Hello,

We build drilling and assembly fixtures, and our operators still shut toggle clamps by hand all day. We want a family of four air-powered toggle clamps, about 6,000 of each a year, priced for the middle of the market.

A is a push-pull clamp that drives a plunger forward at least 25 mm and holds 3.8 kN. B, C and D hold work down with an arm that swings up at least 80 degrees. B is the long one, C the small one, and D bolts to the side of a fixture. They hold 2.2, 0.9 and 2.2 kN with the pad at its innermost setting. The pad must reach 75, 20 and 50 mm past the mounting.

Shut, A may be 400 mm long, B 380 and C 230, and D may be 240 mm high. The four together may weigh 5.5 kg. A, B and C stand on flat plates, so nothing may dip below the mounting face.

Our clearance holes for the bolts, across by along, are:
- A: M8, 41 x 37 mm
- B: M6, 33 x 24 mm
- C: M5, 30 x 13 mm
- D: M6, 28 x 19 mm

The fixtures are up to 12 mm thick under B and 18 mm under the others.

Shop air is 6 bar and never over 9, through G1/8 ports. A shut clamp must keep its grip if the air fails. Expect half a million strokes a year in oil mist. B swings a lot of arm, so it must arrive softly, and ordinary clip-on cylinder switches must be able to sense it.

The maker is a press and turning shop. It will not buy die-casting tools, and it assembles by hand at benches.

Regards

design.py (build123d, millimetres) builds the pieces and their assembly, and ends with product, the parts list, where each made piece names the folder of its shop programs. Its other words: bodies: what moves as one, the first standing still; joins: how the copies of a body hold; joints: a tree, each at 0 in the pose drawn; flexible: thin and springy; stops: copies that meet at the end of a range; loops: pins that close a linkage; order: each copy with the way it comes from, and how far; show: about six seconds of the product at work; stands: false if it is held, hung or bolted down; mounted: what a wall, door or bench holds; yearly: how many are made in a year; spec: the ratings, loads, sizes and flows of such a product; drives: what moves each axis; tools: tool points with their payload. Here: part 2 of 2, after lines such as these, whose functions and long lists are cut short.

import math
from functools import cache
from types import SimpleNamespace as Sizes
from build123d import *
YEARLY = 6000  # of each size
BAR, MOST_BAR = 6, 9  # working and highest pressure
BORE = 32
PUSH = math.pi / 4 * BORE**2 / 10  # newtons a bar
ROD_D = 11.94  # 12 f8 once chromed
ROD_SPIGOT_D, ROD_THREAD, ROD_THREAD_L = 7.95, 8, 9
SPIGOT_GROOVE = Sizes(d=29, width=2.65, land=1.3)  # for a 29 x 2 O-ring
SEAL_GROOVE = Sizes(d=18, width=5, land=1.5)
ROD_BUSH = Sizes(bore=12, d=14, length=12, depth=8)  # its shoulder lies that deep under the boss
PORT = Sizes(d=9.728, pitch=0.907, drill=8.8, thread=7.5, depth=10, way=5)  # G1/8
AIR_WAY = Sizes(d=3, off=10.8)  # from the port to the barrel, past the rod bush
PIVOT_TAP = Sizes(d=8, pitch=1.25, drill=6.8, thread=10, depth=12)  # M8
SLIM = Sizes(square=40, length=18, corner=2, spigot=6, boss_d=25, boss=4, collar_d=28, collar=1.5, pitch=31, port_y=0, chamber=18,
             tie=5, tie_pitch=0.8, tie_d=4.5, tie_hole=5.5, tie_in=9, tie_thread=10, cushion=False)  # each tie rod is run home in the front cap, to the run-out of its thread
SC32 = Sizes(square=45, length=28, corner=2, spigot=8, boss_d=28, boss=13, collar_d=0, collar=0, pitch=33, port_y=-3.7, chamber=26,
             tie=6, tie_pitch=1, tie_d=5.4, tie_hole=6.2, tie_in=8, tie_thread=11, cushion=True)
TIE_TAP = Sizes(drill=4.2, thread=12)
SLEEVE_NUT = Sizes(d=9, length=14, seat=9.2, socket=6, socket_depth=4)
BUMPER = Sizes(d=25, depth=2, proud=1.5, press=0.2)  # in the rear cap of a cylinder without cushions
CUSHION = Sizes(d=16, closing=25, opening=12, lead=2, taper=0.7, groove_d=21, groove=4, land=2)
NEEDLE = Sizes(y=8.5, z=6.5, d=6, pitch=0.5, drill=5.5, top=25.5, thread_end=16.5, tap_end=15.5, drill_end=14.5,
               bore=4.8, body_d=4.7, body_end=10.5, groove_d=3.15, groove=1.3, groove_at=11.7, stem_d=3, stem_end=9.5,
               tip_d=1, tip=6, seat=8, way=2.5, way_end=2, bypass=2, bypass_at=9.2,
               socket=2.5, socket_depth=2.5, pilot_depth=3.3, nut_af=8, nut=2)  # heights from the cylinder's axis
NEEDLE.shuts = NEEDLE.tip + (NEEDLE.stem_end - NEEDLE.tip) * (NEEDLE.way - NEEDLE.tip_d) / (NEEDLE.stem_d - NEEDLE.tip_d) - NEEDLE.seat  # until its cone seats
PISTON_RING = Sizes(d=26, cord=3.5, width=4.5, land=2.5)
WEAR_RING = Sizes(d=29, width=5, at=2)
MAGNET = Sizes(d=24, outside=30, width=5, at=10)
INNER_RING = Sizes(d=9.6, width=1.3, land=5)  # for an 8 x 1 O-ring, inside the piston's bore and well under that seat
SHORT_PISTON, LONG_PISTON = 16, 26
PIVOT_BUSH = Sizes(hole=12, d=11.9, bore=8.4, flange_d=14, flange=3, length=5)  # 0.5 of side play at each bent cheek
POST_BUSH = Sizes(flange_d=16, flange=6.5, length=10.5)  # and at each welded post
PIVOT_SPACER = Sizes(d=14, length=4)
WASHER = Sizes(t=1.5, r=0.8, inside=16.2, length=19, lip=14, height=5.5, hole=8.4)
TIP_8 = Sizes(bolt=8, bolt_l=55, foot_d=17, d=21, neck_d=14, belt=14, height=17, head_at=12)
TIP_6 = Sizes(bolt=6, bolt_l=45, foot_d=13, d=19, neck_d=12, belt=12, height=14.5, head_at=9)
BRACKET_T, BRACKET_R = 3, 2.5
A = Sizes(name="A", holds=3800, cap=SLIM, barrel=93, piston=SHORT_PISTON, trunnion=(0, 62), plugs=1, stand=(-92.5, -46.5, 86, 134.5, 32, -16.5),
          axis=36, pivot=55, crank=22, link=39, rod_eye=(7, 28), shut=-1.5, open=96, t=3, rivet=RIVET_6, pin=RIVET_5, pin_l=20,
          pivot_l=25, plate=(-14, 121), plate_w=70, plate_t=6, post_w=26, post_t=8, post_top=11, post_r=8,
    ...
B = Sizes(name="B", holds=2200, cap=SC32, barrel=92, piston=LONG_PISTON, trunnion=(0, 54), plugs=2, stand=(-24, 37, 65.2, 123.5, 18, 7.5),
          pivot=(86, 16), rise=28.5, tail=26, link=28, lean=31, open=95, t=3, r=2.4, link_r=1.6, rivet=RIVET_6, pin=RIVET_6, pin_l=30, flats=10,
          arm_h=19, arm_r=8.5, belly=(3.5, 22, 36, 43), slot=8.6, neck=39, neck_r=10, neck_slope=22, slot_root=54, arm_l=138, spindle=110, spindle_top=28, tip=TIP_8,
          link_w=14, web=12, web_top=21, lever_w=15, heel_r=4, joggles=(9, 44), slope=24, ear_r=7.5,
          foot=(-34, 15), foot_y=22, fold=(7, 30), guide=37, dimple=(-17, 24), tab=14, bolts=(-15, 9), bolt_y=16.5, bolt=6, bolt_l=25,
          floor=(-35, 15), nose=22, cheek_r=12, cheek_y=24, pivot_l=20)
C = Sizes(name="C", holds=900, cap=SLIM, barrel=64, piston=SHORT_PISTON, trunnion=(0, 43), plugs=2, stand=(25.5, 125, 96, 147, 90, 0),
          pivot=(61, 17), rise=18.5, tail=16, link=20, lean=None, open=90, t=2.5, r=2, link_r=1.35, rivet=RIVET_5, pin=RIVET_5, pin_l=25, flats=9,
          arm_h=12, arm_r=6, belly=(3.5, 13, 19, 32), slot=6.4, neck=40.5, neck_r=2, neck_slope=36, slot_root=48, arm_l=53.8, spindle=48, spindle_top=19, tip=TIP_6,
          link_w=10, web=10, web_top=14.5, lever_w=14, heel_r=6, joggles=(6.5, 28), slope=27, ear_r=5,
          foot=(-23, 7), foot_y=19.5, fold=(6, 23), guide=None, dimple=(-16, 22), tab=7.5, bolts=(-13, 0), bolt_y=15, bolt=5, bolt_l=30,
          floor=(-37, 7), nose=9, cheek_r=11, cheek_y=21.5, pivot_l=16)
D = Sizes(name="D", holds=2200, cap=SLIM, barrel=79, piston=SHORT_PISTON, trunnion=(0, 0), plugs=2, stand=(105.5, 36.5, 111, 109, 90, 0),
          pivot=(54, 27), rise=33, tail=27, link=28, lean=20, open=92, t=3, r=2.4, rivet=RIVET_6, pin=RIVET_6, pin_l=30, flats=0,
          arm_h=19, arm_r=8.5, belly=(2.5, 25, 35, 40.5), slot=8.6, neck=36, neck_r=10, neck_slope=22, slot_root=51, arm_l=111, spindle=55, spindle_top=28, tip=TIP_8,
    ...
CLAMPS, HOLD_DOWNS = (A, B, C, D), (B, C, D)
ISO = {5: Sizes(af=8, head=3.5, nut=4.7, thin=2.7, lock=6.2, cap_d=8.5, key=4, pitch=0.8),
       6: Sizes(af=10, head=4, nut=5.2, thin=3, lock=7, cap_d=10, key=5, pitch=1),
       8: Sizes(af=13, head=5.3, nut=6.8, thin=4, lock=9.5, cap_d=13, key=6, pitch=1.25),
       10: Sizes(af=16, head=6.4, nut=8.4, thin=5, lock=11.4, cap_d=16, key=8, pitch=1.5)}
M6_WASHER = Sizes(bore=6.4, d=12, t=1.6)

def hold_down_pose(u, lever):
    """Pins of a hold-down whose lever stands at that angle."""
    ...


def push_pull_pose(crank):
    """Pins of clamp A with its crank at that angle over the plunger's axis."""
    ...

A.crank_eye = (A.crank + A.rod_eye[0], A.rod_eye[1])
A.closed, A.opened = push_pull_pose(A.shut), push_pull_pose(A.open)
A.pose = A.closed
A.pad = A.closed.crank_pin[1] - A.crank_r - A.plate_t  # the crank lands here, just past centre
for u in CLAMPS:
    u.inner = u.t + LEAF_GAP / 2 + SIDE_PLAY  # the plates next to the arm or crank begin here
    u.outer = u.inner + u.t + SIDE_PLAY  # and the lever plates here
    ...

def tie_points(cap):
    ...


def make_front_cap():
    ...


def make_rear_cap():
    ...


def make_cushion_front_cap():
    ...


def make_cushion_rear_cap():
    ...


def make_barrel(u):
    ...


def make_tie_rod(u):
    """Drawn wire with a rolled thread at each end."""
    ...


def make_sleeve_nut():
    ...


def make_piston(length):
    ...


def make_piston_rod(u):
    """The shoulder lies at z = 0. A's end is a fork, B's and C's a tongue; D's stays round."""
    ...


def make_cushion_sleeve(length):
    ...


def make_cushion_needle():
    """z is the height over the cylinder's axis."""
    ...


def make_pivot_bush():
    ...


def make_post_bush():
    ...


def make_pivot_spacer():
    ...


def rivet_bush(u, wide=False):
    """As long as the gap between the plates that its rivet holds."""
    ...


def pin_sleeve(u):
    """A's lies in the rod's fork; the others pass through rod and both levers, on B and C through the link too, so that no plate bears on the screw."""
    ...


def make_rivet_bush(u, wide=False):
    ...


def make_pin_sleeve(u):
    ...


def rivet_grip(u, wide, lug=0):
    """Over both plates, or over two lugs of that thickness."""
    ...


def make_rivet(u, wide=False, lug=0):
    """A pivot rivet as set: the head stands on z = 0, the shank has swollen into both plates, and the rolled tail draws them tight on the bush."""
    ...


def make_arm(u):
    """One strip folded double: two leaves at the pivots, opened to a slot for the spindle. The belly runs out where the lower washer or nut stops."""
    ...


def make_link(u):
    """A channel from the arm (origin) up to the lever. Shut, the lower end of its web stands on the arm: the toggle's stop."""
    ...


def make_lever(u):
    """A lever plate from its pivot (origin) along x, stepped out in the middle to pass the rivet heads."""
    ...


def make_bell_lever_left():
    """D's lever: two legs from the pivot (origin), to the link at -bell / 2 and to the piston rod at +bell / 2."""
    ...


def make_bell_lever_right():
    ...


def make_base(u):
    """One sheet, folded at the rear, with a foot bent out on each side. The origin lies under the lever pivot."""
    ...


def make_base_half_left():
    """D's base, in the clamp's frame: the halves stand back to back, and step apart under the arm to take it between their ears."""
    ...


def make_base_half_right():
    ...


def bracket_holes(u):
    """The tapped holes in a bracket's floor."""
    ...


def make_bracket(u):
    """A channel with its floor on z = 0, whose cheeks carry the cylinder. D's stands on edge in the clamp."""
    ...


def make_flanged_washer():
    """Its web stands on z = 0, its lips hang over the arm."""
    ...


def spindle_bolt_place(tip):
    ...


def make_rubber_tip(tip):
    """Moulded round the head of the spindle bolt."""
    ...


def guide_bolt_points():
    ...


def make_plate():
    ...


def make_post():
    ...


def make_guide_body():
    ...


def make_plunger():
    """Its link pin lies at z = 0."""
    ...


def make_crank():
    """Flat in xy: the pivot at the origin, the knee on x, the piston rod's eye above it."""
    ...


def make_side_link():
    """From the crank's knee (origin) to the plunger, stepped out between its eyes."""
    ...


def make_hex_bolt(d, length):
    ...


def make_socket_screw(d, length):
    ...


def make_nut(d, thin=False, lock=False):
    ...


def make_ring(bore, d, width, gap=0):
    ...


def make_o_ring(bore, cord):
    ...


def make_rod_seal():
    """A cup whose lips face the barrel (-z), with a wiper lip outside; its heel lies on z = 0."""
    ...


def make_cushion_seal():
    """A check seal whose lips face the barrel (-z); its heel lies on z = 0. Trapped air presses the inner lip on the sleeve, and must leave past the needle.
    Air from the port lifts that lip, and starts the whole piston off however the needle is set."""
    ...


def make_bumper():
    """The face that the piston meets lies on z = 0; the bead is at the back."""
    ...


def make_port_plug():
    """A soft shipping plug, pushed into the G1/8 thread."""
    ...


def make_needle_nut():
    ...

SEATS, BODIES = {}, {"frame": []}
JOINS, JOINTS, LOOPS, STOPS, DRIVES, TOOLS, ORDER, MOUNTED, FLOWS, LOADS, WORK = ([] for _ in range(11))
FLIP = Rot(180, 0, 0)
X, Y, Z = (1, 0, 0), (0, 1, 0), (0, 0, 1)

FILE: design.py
def seat(piece, body, *places):
    """Puts copies of a piece on a body, and gives their names."""
    names = []
    for place in places:
        SEATS.setdefault(piece, []).append(place)
        names.append(f"{piece}-{len(SEATS[piece])}")
    BODIES.setdefault(body, []).extend(names)
    return names


def point(place, local=(0, 0, 0)):
    return [round(v, 4) for v in (place * Pos(*local)).position]


def way(place, local):
    return [round(v, 6) for v in (place * Pos(*local)).position - place.position]


def pin(u, at, angle=0):
    """The frame at a point of the linkage, turned up by that angle."""
    return u.frame * Pos(at[0], 0, at[1]) * Rot(0, -angle, 0)


def across(place, y):
    """On the pin's axis at y, with z pointing away from the middle."""
    return place * Pos(0, y, 0) * Rot(-math.copysign(90, y), 0, 0)


def put(copies, place, local=Z, travel=40):
    return {"put": copies, "from": way(place, local), "travel": travel}


def sprung(copies):
    """Rings that are stretched or folded into their grooves."""
    return {"put": copies, "in_place": "opened"}


def hinge(u, name, on, moves, at, span):
    JOINTS.append({"name": f"{u.name} {name}", "type": "hinge", "on": on, "moves": moves, "at": point(pin(u, at)), "axis": way(u.frame, (0, -1, 0)), "range": span})


def screw(body, on, place, pitch, travel, holds_by, **more):
    """A setting on a thread along the place's z; travel in mm."""
    JOINTS.append({"name": body, "type": "screw", "on": on, "moves": body, "at": point(place), "axis": way(place, Z), "pitch": pitch,
                   "range": [round(360 * mm / pitch, 1) for mm in travel], "holds_by": holds_by, **more})


def close_loop(u, bodies, at):
    LOOPS.append({"between": bodies, "at": point(pin(u, at)), "axis": way(u.frame, Y)})


def swing(u, angle):
    """The least and most that an angle of the linkage departs from the pose as drawn, over the stroke."""
    levers = [u.closed.lever + (u.opened.lever - u.closed.lever) * k / 40 for k in range(41)]
    values = [angle(push_pull_pose(a) if u is A else hold_down_pose(u, a)) - angle(u.pose) for a in levers]
    return [round(min(values), 3), round(max(values), 3)]


def build_cylinder(u):
    """Seats the cylinder's pieces and builds it aside."""
    cap, shell, moving = u.cap, f"{u.name} cylinder", f"{u.name} piston"
    half, kind = cap.length / 2, "Cushion {} cap" if cap.cushion else "{} cap"
    front = pin(u, u.trunnion, u.pose.tilt - 90)
    rear = front * Pos(0, 0, -cap.length - u.barrel) * FLIP
    rod = front * Pos(0, 0, u.pose.reach - u.rod_l)
    piston = rod * Pos(0, 0, -u.front_sleeve - u.piston)
    mouth, top, outward = -half - cap.spigot, half + cap.boss, (0, 0, -1)
    u.cylinder, u.caps, steps, plugs = front, {}, [], []
    caps = u.caps
    for end, place, side in (("front", front, 1), ("rear", rear, -1)):
        caps[end] = seat(kind.format(end).capitalize(), shell, place)
        fitted = [{"put": caps[end]}]
        if end == "front":
            bush = seat("Rod bush", shell, place * Pos(0, 0, top - ROD_BUSH.depth - ROD_BUSH.length))
            JOINS.append([*bush, *caps[end], "press"])  # the wrapped bush is sold oversize for an H7 seat, and drawn as fitted
            fitted += [put(bush, place, outward, 50), sprung(seat("Rod seal", shell, place * Pos(0, 0, top - SEAL_GROOVE.land)))]
        elif not cap.cushion:
            buffer = seat("Bumper", shell, place * Pos(0, 0, mouth - BUMPER.proud))
            JOINS.append([*buffer, *caps[end], "snap"])
            fitted.append(put(buffer, place, outward, 15))
        fitted.append(sprung(seat("Barrel ring", shell, place * Pos(0, 0, mouth + SPIGOT_GROOVE.land + SPIGOT_GROOVE.width / 2))))
        if cap.cushion:
            needle = place * Pos(0, side * NEEDLE.y, -NEEDLE.z) * Rot(0, -90, 0)
            valve, lock = f"{u.name} {end} needle", f"{u.name} {end} needle nut"
            stem, nut = seat("Cushion needle", valve, needle), seat("Needle nut", lock, needle * Pos(0, 0, cap.square / 2))
            fitted += [sprung(seat("Cushion ring", shell, place * Pos(0, 0, mouth + CUSHION.land + CUSHION.groove))),
                       {"group": valve, "steps": [{"put": stem}, sprung(seat("Needle ring", valve, needle * Pos(0, 0, NEEDLE.groove_at + NEEDLE.groove / 2)))]},
                       put([f"@{valve}"], needle, Z, 25), put(nut, needle, Z, 10)]
            # With its nut slackened, the needle shuts the bypass 1.25 turns further in, and frees it wholly 4 turns further out.
            screw(valve, shell, needle, NEEDLE.pitch, (-NEEDLE.shuts, cap.square / 2 - NEEDLE.groove_at), [*nut, *caps[end]], after={lock: 540}, comes_out=True)
            screw(lock, valve, needle, NEEDLE.pitch, (0, NEEDLE.top - cap.square / 2), [*nut, *caps[end]], comes_out=True)
            STOPS.append({"joint": valve, "at": JOINTS[-2]["range"][0], "between": [*stem, *caps[end]]})
        port = place * Pos(-cap.square / 2, side * cap.port_y, 0) * Rot(0, -90, 0)
        setattr(u, f"{end}_port", port)
        if end == "front" or u.plugs == 2:
            plugs += seat("Port plug", shell, port)
            JOINS.append([plugs[-1], *caps[end], "press"])
        steps.append({"group": f"{u.name} {end} cap", "steps": fitted})

    head = seat("Long piston" if u.piston == LONG_PISTON else "Short piston", moving, piston)
    ringed = [{"put": head}, {"put": seat("Wear ring", moving, piston * Pos(0, 0, WEAR_RING.at + 0.1)), "in_place": "wound"},
              sprung(seat("Piston ring", moving, piston * Pos(0, 0, u.piston - PISTON_RING.land - PISTON_RING.width / 2))),
              sprung(seat("Inner ring", moving, piston * Pos(0, 0, u.piston - INNER_RING.land - INNER_RING.width / 2)))]
    if u.piston == LONG_PISTON:
        ringed.append(sprung(seat("Magnet strip", moving, piston * Pos(0, 0, MAGNET.at + 0.1) * Rot(0, 0, 180))))
    u.rod = seat(f"Piston rod {u.name}", moving, rod)
    stack = [put([f"@{u.name} piston"], rod, outward, 70)]
    if cap.cushion:
        stack = [put(seat("Long cushion sleeve", moving, piston * Pos(0, 0, u.piston)), rod, outward, 80), *stack,
                 put(seat("Cushion sleeve", moving, piston * FLIP), rod, outward)]
    nut = seat("Piston nut", moving, piston * Pos(0, 0, -u.rear_sleeve) * FLIP)
    JOINS.append([*nut, *u.rod, "glue"])  # thread locker
    barrel = seat(f"Barrel {u.name}", shell, front * Pos(0, 0, -half - u.barrel))
    corners = [Pos(x, y, 0) for x, y in tie_points(cap)]
    tie_top = -half + cap.tie_in + (cap.length - SLEEVE_NUT.length if cap.cushion else 0)
    ties = seat(f"Tie rod {u.name}", shell, *[front * corner * Pos(0, 0, tie_top - u.tie_l) for corner in corners])
    if cap.cushion:
        nuts = [put(seat("Sleeve nut", shell, *[place * corner * Pos(0, 0, half - SLEEVE_NUT.length) for corner in corners]), place, Z, 30) for place in (front, rear)]
    else:
        nuts = [put(seat("Tie nut", shell, *[front * corner * Pos(0, 0, -half - u.barrel - cap.length) * FLIP for corner in corners]), rear, Z, 15)]
    # The rod goes into the front cap from outside, spigot first, so that its eye never passes the seal.
    ORDER.append({"group": f"{u.name} cylinder", "steps": [
        *steps[0]["steps"], put(u.rod, front, Z, 130), {"group": f"{u.name} piston", "steps": ringed}, *stack, put(nut, rod, outward, 15), put(barrel, front, outward, 130),
        steps[1], put([f"@{u.name} rear cap"], front, outward), put(ties, front, outward, 160), *nuts, put(plugs, u.front_port, Z, 15)]})

    out, back = round(u.closed.reach - u.pose.reach, 4), round(u.opened.reach - u.pose.reach, 4)
    u.travel = (back, out)
    JOINTS.append({"name": f"{u.name} piston", "type": "slide", "on": shell, "moves": moving, "at": point(piston), "axis": way(front, Z), "range": [back, out]})
    STOPS.append({"joint": f"{u.name} piston", "at": back, "between": [*head, *(caps["rear"] if cap.cushion else buffer)]})
    # The ratings are those of the closing stroke; the rod leaves 86% of them for opening
    DRIVES.append({"joint": f"{u.name} piston", "by": [*barrel, *head], "rated": round(PUSH * BAR), "peak": round(PUSH * MOST_BAR), "speed": 300})
    LOADS.append({"in": barrel[0], "bar": MOST_BAR})
    for port, cap_place in ((u.front_port, front), (u.rear_port, rear)):  # from under the port's thread into the barrel
        FLOWS.append({"of": "air", "bar": BAR, "in": point(port, (0, 0, -PORT.thread - 1)), "out": point(cap_place, (-AIR_WAY.off, 0, mouth - BUMPER.proud - 0.5)), "bore": 2.5})


def hang_cylinder(u, shell):
    """Two screws, set with thread locker, clamp two bushes to the front cap; the bushes turn in the cheeks or posts."""
    y, side_steps = u.cap.square / 2, []
    for side in (1, -1):
        face = across(u.cylinder, side * y)
        if u is A:
            bush = seat("Post bush", shell, face * Pos(0, 0, POST_BUSH.flange) * FLIP)
            ORDER.append(put(bush, face, (0, 0, -1), 15))
            top = POST_BUSH.flange + POST_BUSH.length
        else:
            top = PIVOT_BUSH.length + PIVOT_BUSH.flange
            if u is D:
                side_steps.append(put(seat("Pivot spacer", shell, face), u.cylinder, (-1, 0, 0), 40))
                top += PIVOT_SPACER.length
            side_steps.append(put(seat("Pivot bush" if u is B else "Bright pivot bush", shell, face * Pos(0, 0, top - PIVOT_BUSH.flange)), face, Z, 15))
        name = seat(f"Pivot screw {u.pivot_l}", shell, face * Pos(0, 0, top + (ISO[8].thin if u is B else 0)))
        JOINS.append([*name, *u.caps["front"], "glue"])  # thread locker
        if u is B:  # a jam nut under the head
            group = f"B pivot {'left' if side > 0 else 'right'}"
            side_steps.append({"group": group, "steps": [{"put": name}, put(seat("Jam nut", shell, face * Pos(0, 0, top)), face, (0, 0, -1), 25)]})
            name = [f"@{group}"]
        side_steps.append(put(name, face, Z, 35))
    ORDER.extend([put([f"@{u.name} cylinder"], u.cylinder, (0, 0, -1), 150), *side_steps])


def fit_bush(u, piece, body, at, size):
    """Pushes a bush in from the left, until it stands out equally on both sides."""
    length = size[-1]
    return put(seat(piece, body, across(pin(u, at), length / 2) * FLIP), u.frame, Y, length + 10)


def bush_pivot(u, body, at, wide=False):
    return fit_bush(u, f"{'Long' if wide else 'Short'} bush {u.rivet.d}", body, at, rivet_bush(u, wide))


def pin_rod(u, body, y):
    """A socket screw through the sleeve in the rod's eye, drawn tight by a lock nut."""
    eye, side, d = pin(u, u.pose.eye, u.pose.tilt), -1 if u is C else 1, u.pin.d
    head, nut, steps = across(eye, side * y), across(eye, -side * y), []
    if d == 6:
        steps.append(put(seat("Pin washer", body, head), head, Z, 10))
        head = head * Pos(0, 0, M6_WASHER.t)
    ORDER.extend([*steps, put(seat(f"Rod pin M{d}x{u.pin_l}", body, head), head, Z, 40), put(seat(f"Lock nut M{d}", body, nut), nut, Z, 15)])


def set_rivet(u, body, at, *plates, wide=False, lug=0):
    """Puts a rivet in from the left, and sets it tight over the plates on both ends of its bush."""
    place = across(pin(u, at), rivet_grip(u, wide, lug) / 2)
    rivet = seat("Lug rivet" if lug else f"{'Long' if wide else 'Short'} rivet {u.rivet.d}", body, place)
    JOINS.extend([*rivet, plate, "stake"] for plate in plates)
    return put(rivet, place, Z, 30)


def build_hold_down(u):
    name, pose = u.name, u.pose
    shell, lever_body, link_body, arm_body = (f"{name} {part}" for part in ("cylinder", "lever", "link", "arm"))
    arm_at, link_at = pin(u, u.arm_pivot, pose.arm), pin(u, pose.link_pin, pose.link - 90)
    mount = u.frame * Pos(D.wall + BRACKET_T, 0, 0) * Rot(0, -90, 0) if u is D else u.frame
    bracket, arm = seat(f"Bracket {name}", "frame", mount), seat(f"Arm {name}", arm_body, arm_at)
    link = seat("Small link" if u is C else "Link", link_body, link_at)
    head = [{"put": arm}, bush_pivot(u, link_body, pose.link_pin), put(link, link_at), set_rivet(u, link_body, pose.link_pin, *link), bush_pivot(u, "frame", u.arm_pivot)]
    if u is D:
        lever_at = pin(u, u.pivot, pose.lever + D.bell / 2)
        base = [*seat("Base half left", "frame", u.frame), *seat("Base half right", "frame", u.frame)]
        levers = [*seat("Bell lever left", lever_body, lever_at), *seat("Bell lever right", lever_body, lever_at)]
        head += [put(base[:1], u.frame, Y), put(base[1:], u.frame, (0, -1, 0)), bush_pivot(u, lever_body, pose.top, wide=True)]
    else:
        lever_at = pin(u, u.pivot, pose.lever)
        base = seat(f"Base {name}", "frame", pin(u, (u.pivot[0], BRACKET_T)))
        levers = seat(f"Lever {name}", lever_body, lever_at, lever_at * FLIP)
        head.append(put(base, u.frame, (0, 0, -1), 60))
    head += [set_rivet(u, "frame", u.arm_pivot, *base), bush_pivot(u, lever_body, u.pivot, wide=u is not D),
             put(levers[:1], u.frame, Y), put(levers[1:], u.frame, (0, -1, 0)), set_rivet(u, lever_body, u.pivot, *levers, wide=u is not D)]
    if u is D:
        head.append(set_rivet(u, lever_body, pose.top, *levers, wide=True))
    # The base bolts go on through clearance holes in the fixture, up to 12 thick for B and 18 for the others. Under it the user's full nuts take the load;
    # the bracket's short threads only keep the head on it until then.
    bolts = seat(f"Base bolt {name}", "frame", *[mount * Pos(x, y, BRACKET_T + u.t) for x, y in bracket_holes(u)])
    ORDER.extend([{"put": bracket}, {"group": f"{name} head", "steps": head},
                  put([f"@{name} head"], mount, (1, 0, 0), 120), put(bolts, mount, Z, 45)])
    MOUNTED.extend(bracket)
    build_cylinder(u)
    hang_cylinder(u, shell)
    ORDER.append(fit_bush(u, f"Pin sleeve {u.pin.d}", lever_body, pose.eye, pin_sleeve(u)))
    pin_rod(u, lever_body, pin_sleeve(u)[-1] / 2)

    tip, spindle = u.tip, arm_at * Pos(u.spindle, 0, 0)
    foot = spindle * Pos(0, 0, u.spindle_top - tip.bolt_l - tip.head_at)
    carrier = arm_body if u is C else f"{name} spindle"  # C's spindle stands in an eye, the others slide in the arm's slot
    rubber, bolt = seat(f"Rubber tip M{tip.bolt}", carrier, foot), seat(f"Spindle M{tip.bolt}", carrier, foot * spindle_bolt_place(tip))
    JOINS.append([*rubber, *bolt, "overmould"])
    faces = [spindle * Pos(0, 0, u.arm_r - u.arm_h) * FLIP, spindle * Pos(0, 0, u.arm_r)]
    washers = [] if u is C else seat("Flanged washer", carrier, *faces)
    nuts = seat(f"Spindle nut M{tip.bolt}", carrier, *[face * Pos(0, 0, WASHER.t if washers else 0) for face in faces])
    ORDER.extend([{"group": f"{name} spindle", "steps": [{"put": bolt}, put(rubber, spindle, (0, 0, -1), 20), *[put([c], spindle, Z, 70) for c in (nuts[0], *washers[:1])]]},
                  put([f"@{name} spindle"], spindle, (0, 0, -1), 60), *[put([c], spindle, Z, 30) for c in (*washers[1:], nuts[1])]])
    TOOLS.append({"on": rubber[0], "at": point(foot)})
    WORK.append({"drive": f"{name} piston", "by": "fluid", "out": f"{name} arm", "travel": 90, "rated": round(PUSH * BAR)})
    if pose is u.closed:
        LOADS.append({"on": arm[0], "newtons": u.holds, "way": way(arm_at, Z), "at": point(faces[0])})
    else:
        LOADS.extend([{"joint": f"{name} arm", "newton_metres": round(u.holds * u.slot_root / 1000)}, {"joint": f"{name} piston", "newtons": round(PUSH * MOST_BAR)}])

    hinge(u, "lever", "frame", lever_body, u.pivot, swing(u, lambda p: p.lever))
    hinge(u, "link", lever_body, link_body, pose.top, swing(u, lambda p: p.link - p.lever))
    hinge(u, "arm", "frame", arm_body, u.arm_pivot, swing(u, lambda p: p.arm))
    if washers:
        JOINTS.append({"name": carrier, "type": "slide", "on": arm_body, "moves": carrier, "at": point(spindle), "axis": way(arm_at, X),
                       "range": [u.slot_root - u.spindle, u.arm_l - u.t - tip.bolt / 2 - 0.5 - u.spindle], "holds_by": [washers[1], *arm]})
    close_loop(u, [f"{name} piston", lever_body], pose.eye)
    close_loop(u, [link_body, arm_body], pose.link_pin)
    STOPS.append({"joint": f"{name} piston", "at": u.travel[1], "between": [*link, *arm]})


def build_push_pull():
    pose, frame = A.pose, A.frame
    on_plate = frame * Pos(0, 0, A.plate_t)
    plate = seat("Plate", "frame", frame)
    posts = seat("Post", "frame", *[on_plate * Pos(0, y, 0) * Rot(90, 0, 0) for y in (A.plate_w / 2, A.post_t - A.plate_w / 2)])
    JOINS.extend([post, *plate, "weld"] for post in posts)  # MAG fillets, in a jig
    ram, link_at = pin(A, pose.plunger_pin, -90), pin(A, pose.crank_pin, pose.link)
    body, plunger = seat("Guide body", "frame", on_plate), seat("Plunger", "A plunger", ram)
    crank = seat("Crank", "A crank", pin(A, pose.pivot, pose.lever) * Pos(0, A.crank_t / 2, 0) * Rot(90, 0, 0))
    links = seat("Side link", "A links", link_at, link_at * FLIP)
    bolts = seat("Base bolt A", "frame", *[on_plate * Pos(x, y, A.foot_t) for x, y in guide_bolt_points()])  # these too take nuts under the fixture
    bushed = [{"put": crank}, bush_pivot(A, "frame", pose.pivot), bush_pivot(A, "A links", pose.crank_pin), fit_bush(A, "Crank sleeve", "A piston", pose.eye, pin_sleeve(A))]
    ORDER.extend([{"put": plate}, put(posts, frame), {"group": "A head", "steps": [
        {"put": body}, put(plunger, ram, Z, 70), bush_pivot(A, "A links", pose.plunger_pin), {"group": "A crank", "steps": bushed}, put(["@A crank"], frame),
        set_rivet(A, "frame", pose.pivot, *body, lug=A.lug_t), put(links[:1], frame, Y), put(links[1:], frame, (0, -1, 0)),
        set_rivet(A, "A links", pose.crank_pin, *links), set_rivet(A, "A links", pose.plunger_pin, *links)]}, put(["@A head"], frame, Z, 80), put(bolts, frame)])
    MOUNTED.extend(plate)
    build_cylinder(A)
    hang_cylinder(A, "A cylinder")
    pin_rod(A, "A piston", ROD_D / 2)
    nose = ram * Pos(0, 0, A.plunger_l)
    size, slack = ISO[A.tap], A.bolt_out - ISO[A.tap].nut
    bolt, nut = seat("Pressure bolt", "A pressure bolt", nose * Pos(0, 0, A.bolt_out)), seat("Pressure nut", "A pressure nut", nose * Pos(0, 0, slack))
    ORDER.extend([{"group": "A spindle", "steps": [{"put": bolt}, put(nut, ram, (0, 0, -1), 35)]}, put(["@A spindle"], ram, Z, 30)])
    TOOLS.append({"on": bolt[0], "at": point(nose, (0, 0, A.bolt_out + size.head))})
    WORK.append({"drive": "A piston", "by": "fluid", "out": "A plunger", "travel": 30, "rated": round(PUSH * BAR)})
    LOADS.append({"on": bolt[0], "newtons": A.holds, "way": way(frame, (-1, 0, 0)), "at": TOOLS[-1]["at"]})

    hinge(A, "crank", "frame", "A crank", pose.pivot, swing(A, lambda p: p.lever))
    hinge(A, "knee", "A crank", "A links", pose.crank_pin, swing(A, lambda p: p.link - p.lever))
    JOINTS.append({"name": "A plunger", "type": "slide", "on": "frame", "moves": "A plunger", "at": point(pin(A, (sum(A.guide) / 2, A.axis))), "axis": way(frame, X),
                   "range": swing(A, lambda p: p.plunger_pin[0])})
    # The bolt is set to the work, up to 7 further out, where one diameter is left in the plunger. Its nut is then run down from under the head and locks it.
    screw("A pressure bolt", "A plunger", nose, size.pitch, (-slack, A.press_l), [*nut, *plunger], comes_out=True)
    screw("A pressure nut", "A pressure bolt", nose, size.pitch, (-slack, 0), [*nut, *bolt])
    close_loop(A, ["A piston", "A crank"], pose.eye)
    close_loop(A, ["A links", "A plunger"], pose.plunger_pin)
    STOPS.append({"joint": "A piston", "at": A.travel[1], "between": [*crank, *body]})


for u in CLAMPS:
    *spot, turn, rise, roll = u.stand
    u.frame = Pos(*spot) * Rot(0, 0, turn) * Rot(0, -rise, 0) * Rot(roll, 0, 0) * Rot(0, u.pose.tilt, 0) * Pos(-u.trunnion[0], 0, -u.trunnion[1])
    hinge(u, "rock", "frame", f"{u.name} cylinder", u.trunnion, swing(u, lambda p: p.tilt))
    first = len(ORDER)
    build_push_pull() if u is A else build_hold_down(u)
    ORDER[first:] = [{"group": f"Clamp {u.name}", "steps": ORDER[first:]}, {"put": [f"@Clamp {u.name}"], "from": Z, "travel": 250}]


def copies(name, piece):
    return [place * piece for place in SEATS[name]]


if __name__ == "__main__":
    assembly = Compound(children=[
        *copies("Front cap", make_front_cap()),  # Front cap
        *copies("Rear cap", make_rear_cap()),  # Rear cap
        *copies("Cushion front cap", make_cushion_front_cap()),  # Cushion front cap
        *copies("Cushion rear cap", make_cushion_rear_cap()),  # Cushion rear cap
        *copies("Barrel A", make_barrel(A)),  # Barrel A
        *copies("Barrel B", make_barrel(B)),  # Barrel B
        *copies("Barrel C", make_barrel(C)),  # Barrel C
        *copies("Barrel D", make_barrel(D)),  # Barrel D
        *copies("Tie rod A", make_tie_rod(A)),  # Tie rod A
        *copies("Tie rod B", make_tie_rod(B)),  # Tie rod B
        *copies("Tie rod C", make_tie_rod(C)),  # Tie rod C
        *copies("Tie rod D", make_tie_rod(D)),  # Tie rod D
        *copies("Sleeve nut", make_sleeve_nut()),  # Sleeve nut
        *copies("Short piston", make_piston(SHORT_PISTON)),  # Short piston
        *copies("Long piston", make_piston(LONG_PISTON)),  # Long piston
        *copies("Piston rod A", make_piston_rod(A)),  # Piston rod A
        *copies("Piston rod B", make_piston_rod(B)),  # Piston rod B
        *copies("Piston rod C", make_piston_rod(C)),  # Piston rod C
        *copies("Piston rod D", make_piston_rod(D)),  # Piston rod D
        *copies("Cushion sleeve", make_cushion_sleeve(CUSHION.opening)),  # Cushion sleeve
        *copies("Long cushion sleeve", make_cushion_sleeve(CUSHION.closing)),  # Long cushion sleeve
        *copies("Cushion needle", make_cushion_needle()),  # Cushion needle
        *copies("Pivot bush", make_pivot_bush()),  # Pivot bush
        *copies("Bright pivot bush", make_pivot_bush()),  # Bright pivot bush
        *copies("Post bush", make_post_bush()),  # Post bush
        *copies("Pivot spacer", make_pivot_spacer()),  # Pivot spacer
        *copies("Bracket B", make_bracket(B)),  # Bracket B
        *copies("Bracket C", make_bracket(C)),  # Bracket C
        *copies("Bracket D", make_bracket(D)),  # Bracket D
        *copies("Base B", make_base(B)),  # Base B
        *copies("Base C", make_base(C)),  # Base C
        *copies("Base half left", make_base_half_left()),  # Base half left
        *copies("Base half right", make_base_half_right()),  # Base half right
        *copies("Arm B", make_arm(B)),  # Arm B
        *copies("Arm C", make_arm(C)),  # Arm C
        *copies("Arm D", make_arm(D)),  # Arm D
        *copies("Lever B", make_lever(B)),  # Lever B
        *copies("Lever C", make_lever(C)),  # Lever C
        *copies("Bell lever left", make_bell_lever_left()),  # Bell lever left
        *copies("Bell lever right", make_bell_lever_right()),  # Bell lever right
        *copies("Link", make_link(B)),  # Link
        *copies("Small link", make_link(C)),  # Small link
        *copies("Short rivet 6", make_rivet(B)),  # Short rivet 6
        *copies("Lug rivet", make_rivet(A, lug=A.lug_t)),  # Lug rivet
        *copies("Long rivet 6", make_rivet(B, wide=True)),  # Long rivet 6
        *copies("Short bush 6", make_rivet_bush(B)),  # Short bush 6
        *copies("Long bush 6", make_rivet_bush(B, wide=True)),  # Long bush 6
        *copies("Pin sleeve 6", make_pin_sleeve(B)),  # Pin sleeve 6
        *copies("Short rivet 5", make_rivet(C)),  # Short rivet 5
        *copies("Long rivet 5", make_rivet(C, wide=True)),  # Long rivet 5
        *copies("Short bush 5", make_rivet_bush(C)),  # Short bush 5
        *copies("Long bush 5", make_rivet_bush(C, wide=True)),  # Long bush 5
        *copies("Pin sleeve 5", make_pin_sleeve(C)),  # Pin sleeve 5
        *copies("Crank sleeve", make_pin_sleeve(A)),  # Crank sleeve
        *copies("Flanged washer", make_flanged_washer()),  # Flanged washer
        *copies("Rubber tip M8", make_rubber_tip(TIP_8)),  # Rubber tip M8
        *copies("Rubber tip M6", make_rubber_tip(TIP_6)),  # Rubber tip M6
        *copies("Plate", make_plate()),  # Plate
        *copies("Post", make_post()),  # Post
        *copies("Guide body", make_guide_body()),  # Guide body
        *copies("Plunger", make_plunger()),  # Plunger
        *copies("Crank", make_crank()),  # Crank
        *copies("Side link", make_side_link()),  # Side link
        *copies("Pivot screw 16", make_socket_screw(8, 16)),  # Pivot screw 16
        *copies("Pivot screw 20", make_socket_screw(8, 20)),  # Pivot screw 20
        *copies("Pivot screw 25", make_socket_screw(8, 25)),  # Pivot screw 25
        *copies("Rod pin M5x20", make_socket_screw(A.pin.d, A.pin_l)),  # Rod pin M5x20
        *copies("Rod pin M5x25", make_socket_screw(C.pin.d, C.pin_l)),  # Rod pin M5x25
        *copies("Rod pin M6x30", make_socket_screw(B.pin.d, B.pin_l)),  # Rod pin M6x30
        *copies("Base bolt A", make_hex_bolt(A.bolt, A.bolt_l)),  # Base bolt A
        *copies("Base bolt B", make_hex_bolt(B.bolt, B.bolt_l)),  # Base bolt B
        *copies("Base bolt C", make_hex_bolt(C.bolt, C.bolt_l)),  # Base bolt C
        *copies("Base bolt D", make_hex_bolt(D.bolt, D.bolt_l)),  # Base bolt D
        *copies("Pressure bolt", make_hex_bolt(A.tap, A.press_l)),  # Pressure bolt
        *copies("Pressure nut", make_nut(A.tap)),  # Pressure nut
        *copies("Spindle M8", make_hex_bolt(TIP_8.bolt, TIP_8.bolt_l)),  # Spindle M8
        *copies("Spindle nut M8", make_nut(8)),  # Spindle nut M8
        *copies("Spindle M6", make_hex_bolt(TIP_6.bolt, TIP_6.bolt_l)),  # Spindle M6
        *copies("Spindle nut M6", make_nut(6)),  # Spindle nut M6
        *copies("Lock nut M5", make_nut(5, lock=True)),  # Lock nut M5
        *copies("Lock nut M6", make_nut(6, lock=True)),  # Lock nut M6
        *copies("Jam nut", make_nut(8, thin=True)),  # Jam nut
        *copies("Piston nut", make_nut(ROD_THREAD)),  # Piston nut
        *copies("Tie nut", make_nut(SLIM.tie)),  # Tie nut
        *copies("Pin washer", make_ring(M6_WASHER.bore, M6_WASHER.d, M6_WASHER.t)),  # Pin washer
        *copies("Barrel ring", make_o_ring(29, 2)),  # Barrel ring
        *copies("Piston ring", make_o_ring(PISTON_RING.d, PISTON_RING.cord)),  # Piston ring
        *copies("Inner ring", make_o_ring(8, 1)),  # Inner ring
        *copies("Cushion ring", make_cushion_seal()),  # Cushion ring
        *copies("Bumper", make_bumper()),  # Bumper
        *copies("Needle ring", make_o_ring(3, 1)),  # Needle ring
        *copies("Rod seal", make_rod_seal()),  # Rod seal
        *copies("Rod bush", make_ring(ROD_BUSH.bore, ROD_BUSH.d, ROD_BUSH.length, gap=0.2)),  # Rod bush
        *copies("Wear ring", make_ring(WEAR_RING.d, BORE - 0.06, WEAR_RING.width - 0.2, gap=1.5)),  # Wear ring
        *copies("Magnet strip", make_ring(MAGNET.d, MAGNET.outside, MAGNET.width - 0.2, gap=1.5)),  # Magnet strip
        *copies("Needle nut", make_needle_nut()),  # Needle nut
        *copies("Port plug", make_port_plug()),  # Port plug
    ])


def thread(male, d, pitch, start, end):
    return {"male": male, "d": d, "pitch": pitch, "from": list(start), "to": list(end)}


def tie_threads(u):
    return [thread(True, u.cap.tie, u.cap.tie_pitch, (0, 0, z), (0, 0, z + u.cap.tie_thread)) for z in (0, u.tie_l - u.cap.tie_thread)]


def rod_threads(u):
    return [thread(True, ROD_THREAD, ISO[ROD_THREAD].pitch, (0, 0, -u.rod_tail), (0, 0, ROD_THREAD_L + 1 - u.rod_tail))]


def cap_threads(cap, front):
    face, half, side = cap.square / 2, cap.length / 2, 1 if front else -1
    threads = [thread(False, PORT.d, PORT.pitch, (-face, side * cap.port_y, 0), (PORT.thread - face, side * cap.port_y, 0))]
    if front:
        threads += [thread(False, PIVOT_TAP.d, PIVOT_TAP.pitch, (0, y * face, 0), (0, y * (face - PIVOT_TAP.thread), 0)) for y in (1, -1)]
    if cap.cushion:
        threads.append(thread(False, NEEDLE.d, NEEDLE.pitch, (-face, side * NEEDLE.y, -NEEDLE.z), (-NEEDLE.tap_end, side * NEEDLE.y, -NEEDLE.z)))
    elif front:
        threads += [thread(False, cap.tie, cap.tie_pitch, (x, y, -half), (x, y, TIE_TAP.thread - half)) for x, y in tie_points(cap)]
    return threads


def made(folder, material, finish, **more):
    return {"folder": folder, "material": material, "finish": finish, **more}


def stroke_all(end):
    return {f"{u.name} piston": u.travel[end] for u in CLAMPS}

# Arms, bases, levers, links and crank are case-hardened; the linkages' bushes and sleeves and A's side links are hardened and tempered.
SHEET, STRONG_SHEET, WIRE, CAP_ALLOY = "steel DC01", "structural steel S355", "cold-heading steel C10C", "aluminium 6061-T6"
ZINC, BLACK, GROUND = "zinc steel", "black paint", "steel"

product = {
    "name": "Pneumatic toggle clamps: one push-pull and three hold-downs",
    "yearly": YEARLY,
    "pieces": {
        "Front cap": made("front_cap", CAP_ALLOY, BLACK, inside="aluminium", threads=cap_threads(SLIM, True)),
        "Rear cap": made("rear_cap", CAP_ALLOY, BLACK, inside="aluminium", threads=cap_threads(SLIM, False)),
        "Cushion front cap": made("cushion_front_cap", CAP_ALLOY, BLACK, inside="aluminium", threads=cap_threads(SC32, True)),
        "Cushion rear cap": made("cushion_rear_cap", CAP_ALLOY, BLACK, inside="aluminium", threads=cap_threads(SC32, False)),
        "Barrel A": made("barrel_a", "aluminium 6063-T6", "anodised aluminium"),
        "Barrel B": made("barrel_b", "aluminium 6063-T6", "anodised aluminium"),
        "Barrel C": made("barrel_c", "aluminium 6063-T6", "anodised aluminium"),
        "Barrel D": made("barrel_d", "aluminium 6063-T6", "anodised aluminium"),
        "Tie rod A": made("tie_rod_a", WIRE, ZINC, threads=tie_threads(A)),
        "Tie rod B": made("tie_rod_b", WIRE, ZINC, threads=tie_threads(B)),
        "Tie rod C": made("tie_rod_c", WIRE, ZINC, threads=tie_threads(C)),
        "Tie rod D": made("tie_rod_d", WIRE, ZINC, threads=tie_threads(D)),
        "Sleeve nut": made("sleeve_nut", WIRE, ZINC, threads=[thread(False, 6, 1, (0, 0, 0), (0, 0, SLEEVE_NUT.length - SLEEVE_NUT.socket_depth))]),
        "Short piston": made("short_piston", "aluminium 6061-T6", "aluminium"),
        "Long piston": made("long_piston", "aluminium 6061-T6", "aluminium"),
        "Piston rod A": made("piston_rod_a", "steel C45", "chrome", threads=rod_threads(A)),
        "Piston rod B": made("piston_rod_b", "steel C45", "chrome", threads=rod_threads(B)),
        "Piston rod C": made("piston_rod_c", "steel C45", "chrome", threads=rod_threads(C)),
        "Piston rod D": made("piston_rod_d", "steel C45", "chrome", threads=rod_threads(D)),
        "Cushion sleeve": made("cushion_sleeve", "aluminium 6061-T6", "aluminium"),
        "Long cushion sleeve": made("long_cushion_sleeve", "aluminium 6061-T6", "aluminium"),
        "Cushion needle": made("cushion_needle", "brass C360", "chrome", threads=[thread(True, NEEDLE.d, NEEDLE.pitch, (0, 0, NEEDLE.thread_end), (0, 0, NEEDLE.top))]),
        "Pivot bush": made("pivot_bush", WIRE, "blackened steel"),
        "Bright pivot bush": made("bright_pivot_bush", WIRE, ZINC),
        "Post bush": made("post_bush", WIRE, ZINC),
        "Pivot spacer": made("pivot_spacer", WIRE, "blackened steel"),
        "Bracket B": made("bracket_b", "mild steel S235", BLACK),
        "Bracket C": made("bracket_c", "mild steel S235", BLACK),
        "Bracket D": made("bracket_d", "mild steel S235", BLACK),
        "Base B": made("base_b", STRONG_SHEET, ZINC),
        "Base C": made("base_c", STRONG_SHEET, ZINC),
        "Base half left": made("base_half_left", STRONG_SHEET, ZINC),
        "Base half right": made("base_half_right", STRONG_SHEET, ZINC),
        "Arm B": made("arm_b", STRONG_SHEET, ZINC),
        "Arm C": made("arm_c", STRONG_SHEET, ZINC),
        "Arm D": made("arm_d", STRONG_SHEET, ZINC),
        "Lever B": made("lever_b", STRONG_SHEET, ZINC),
        "Lever C": made("lever_c", STRONG_SHEET, ZINC),
        "Bell lever left": made("bell_lever_left", STRONG_SHEET, ZINC),
        "Bell lever right": made("bell_lever_right", STRONG_SHEET, ZINC),
        "Link": made("link", SHEET, ZINC),
        "Small link": made("small_link", SHEET, ZINC),
        "Short rivet 6": made("short_rivet_6", WIRE, ZINC, set=True),
        "Lug rivet": made("lug_rivet", WIRE, ZINC, set=True),
        "Long rivet 6": made("long_rivet_6", WIRE, ZINC, set=True),
        "Short bush 6": made("short_bush_6", "steel C45", GROUND),
        "Long bush 6": made("long_bush_6", "steel C45", GROUND),
        "Pin sleeve 6": made("pin_sleeve_6", "steel C45", GROUND),
        "Short rivet 5": made("short_rivet_5", WIRE, ZINC, set=True),
        "Long rivet 5": made("long_rivet_5", WIRE, ZINC, set=True),
        "Short bush 5": made("short_bush_5", "steel C45", GROUND),
        "Long bush 5": made("long_bush_5", "steel C45", GROUND),
        "Pin sleeve 5": made("pin_sleeve_5", "steel C45", GROUND),
        "Crank sleeve": made("crank_sleeve", "steel C45", GROUND),
        "Flanged washer": made("flanged_washer", SHEET, ZINC),
        "Rubber tip M8": made("rubber_tip_m8", "rubber NBR", "black rubber"),
        "Rubber tip M6": made("rubber_tip_m6", "rubber NBR", "black rubber"),
        "Plate": made("plate", "mild steel S235", BLACK),
        "Post": made("post", "mild steel S235", BLACK),
        "Guide body": made("guide_body", "ductile iron", BLACK),
        "Plunger": made("plunger", "steel C45", ZINC, threads=[thread(False, A.tap, ISO[A.tap].pitch, (0, 0, A.plunger_l), (0, 0, A.plunger_l - A.tap_l))]),
        "Crank": made("crank", "mild steel S235", ZINC),
        "Side link": made("side_link", "steel C45", ZINC),
        "Pivot screw 16": {"bought": "ISO4762 M8x16", "finish": "blackened steel"},
        "Pivot screw 20": {"bought": "ISO4762 M8x20", "finish": "blackened steel"},
        "Pivot screw 25": {"bought": "ISO4762 M8x25", "finish": "blackened steel"},
        "Rod pin M5x20": {"bought": "ISO4762 M5x20", "finish": "blackened steel"},
        "Rod pin M5x25": {"bought": "ISO4762 M5x25", "finish": "blackened steel"},
        "Rod pin M6x30": {"bought": "ISO4762 M6x30", "finish": "blackened steel"},
        "Base bolt A": {"bought": "ISO4017 M8x40", "finish": ZINC},
        "Base bolt B": {"bought": "ISO4017 M6x25", "finish": ZINC},
        "Base bolt C": {"bought": "ISO4017 M5x30", "finish": ZINC},
        "Base bolt D": {"bought": "ISO4017 M6x45", "finish": ZINC},
        "Pressure bolt": {"bought": "ISO4017 M10x30", "finish": ZINC},
        "Pressure nut": {"bought": "ISO4032 M10", "finish": ZINC},
        "Spindle M8": {"bought": "ISO4017 M8x55", "finish": ZINC},
        "Spindle nut M8": {"bought": "ISO4032 M8", "finish": ZINC},
        "Spindle M6": {"bought": "ISO4017 M6x45", "finish": ZINC},
        "Spindle nut M6": {"bought": "ISO4032 M6", "finish": ZINC},
        "Lock nut M5": {"bought": "ISO7040 M5", "finish": ZINC},
        "Lock nut M6": {"bought": "ISO7040 M6", "finish": ZINC},
        "Jam nut": {"bought": "ISO4035 M8", "finish": "blackened steel"},
        "Piston nut": {"bought": "ISO4032 M8", "finish": ZINC},
        "Tie nut": {"bought": "ISO4032 M5", "finish": ZINC},
        "Pin washer": {"bought": "ISO7089 M6", "finish": ZINC},
        "Barrel ring": {"bought": "ORING 29x2", "material": "rubber NBR", "finish": "black rubber"},
        "Piston ring": {"bought": "ORING 26x3.5", "material": "rubber NBR", "finish": "black rubber"},
        "Inner ring": {"bought": "ORING 8x1", "material": "rubber NBR", "finish": "black rubber"},
        "Cushion ring": {"bought": "one-way pneumatic cushion seal with check lip 16 x 21 x 3.6", "material": "rubber NBR", "finish": "black rubber", "grams": 0.4},
        "Bumper": {"bought": "piston bumper ring with retaining bead 18 x 25.8 x 3.5, polyurethane 90 Shore A", "material": "TPU", "finish": "yellow plastic", "grams": 1},
        "Needle ring": {"bought": "ORING 3x1", "material": "rubber NBR", "finish": "black rubber"},
        "Rod seal": {"bought": "pneumatic rod seal with wiper lip 12 x 18 x 4.5", "material": "rubber NBR", "finish": "black rubber", "grams": 0.7},
        "Rod bush": {"bought": "wrapped composite bush 12 x 14 x 12", "material": "mild steel strip with sintered bronze and PTFE lining", "finish": "tin-plated steel", "grams": 3.7},
        "Wear ring": {"bought": "piston guide band 4.8 x 1.5, cut to length", "material": "PTFE", "finish": "white plastic", "grams": 1.5, "flexible": True},
        "Magnet strip": {"bought": "split piston magnet ring 24 x 30 x 4.8, ferrite in NBR", "material": "rubber NBR", "finish": "dark grey rubber", "grams": 4.4},
        "Needle nut": {"bought": "thin hexagon panel nut M6x0.5, 8 across flats, 2 thick", "material": "brass", "finish": "chrome", "grams": 0.4,
                       "threads": [thread(False, NEEDLE.d, NEEDLE.pitch, (0, 0, 0), (0, 0, NEEDLE.nut))]},
        "Port plug": {"bought": "push-in shipping plug for G1/8", "material": "LDPE", "finish": "#2f6fe0 plastic", "grams": 0.4},
    },
    "bodies": BODIES,
    "joins": JOINS,
    "joints": JOINTS,
    "loops": LOOPS,
    "stops": STOPS,
    # No cables, boards or sensors: each cylinder takes two slack hoses from the fixture's 5/2 valve. Air at the rear port shuts it, at the front port opens it.
    "drives": DRIVES,
    "tools": TOOLS,  # a clamp lifts no payload: its rating is the holding force
    "order": ORDER,
    "show": [{"move": stroke_all(0), "seconds": 1.4}, {"move": stroke_all(1), "seconds": 1.6},
             {"move": stroke_all(0), "seconds": 1.4}, {"move": stroke_all(1), "seconds": 1.6}],
    "stands": False,
    "mounted": MOUNTED,  # each clamp is bolted to a fixture of its own, which also guards the pinch under its spindle
    "spec": {"grams": 4600,
             "loads": LOADS, "flows": FLOWS, "work": WORK, "mates": [[f"{cap}-1", "G1/8"] for cap in ("Front cap", "Rear cap", "Cushion front cap", "Cushion rear cap")]},
}
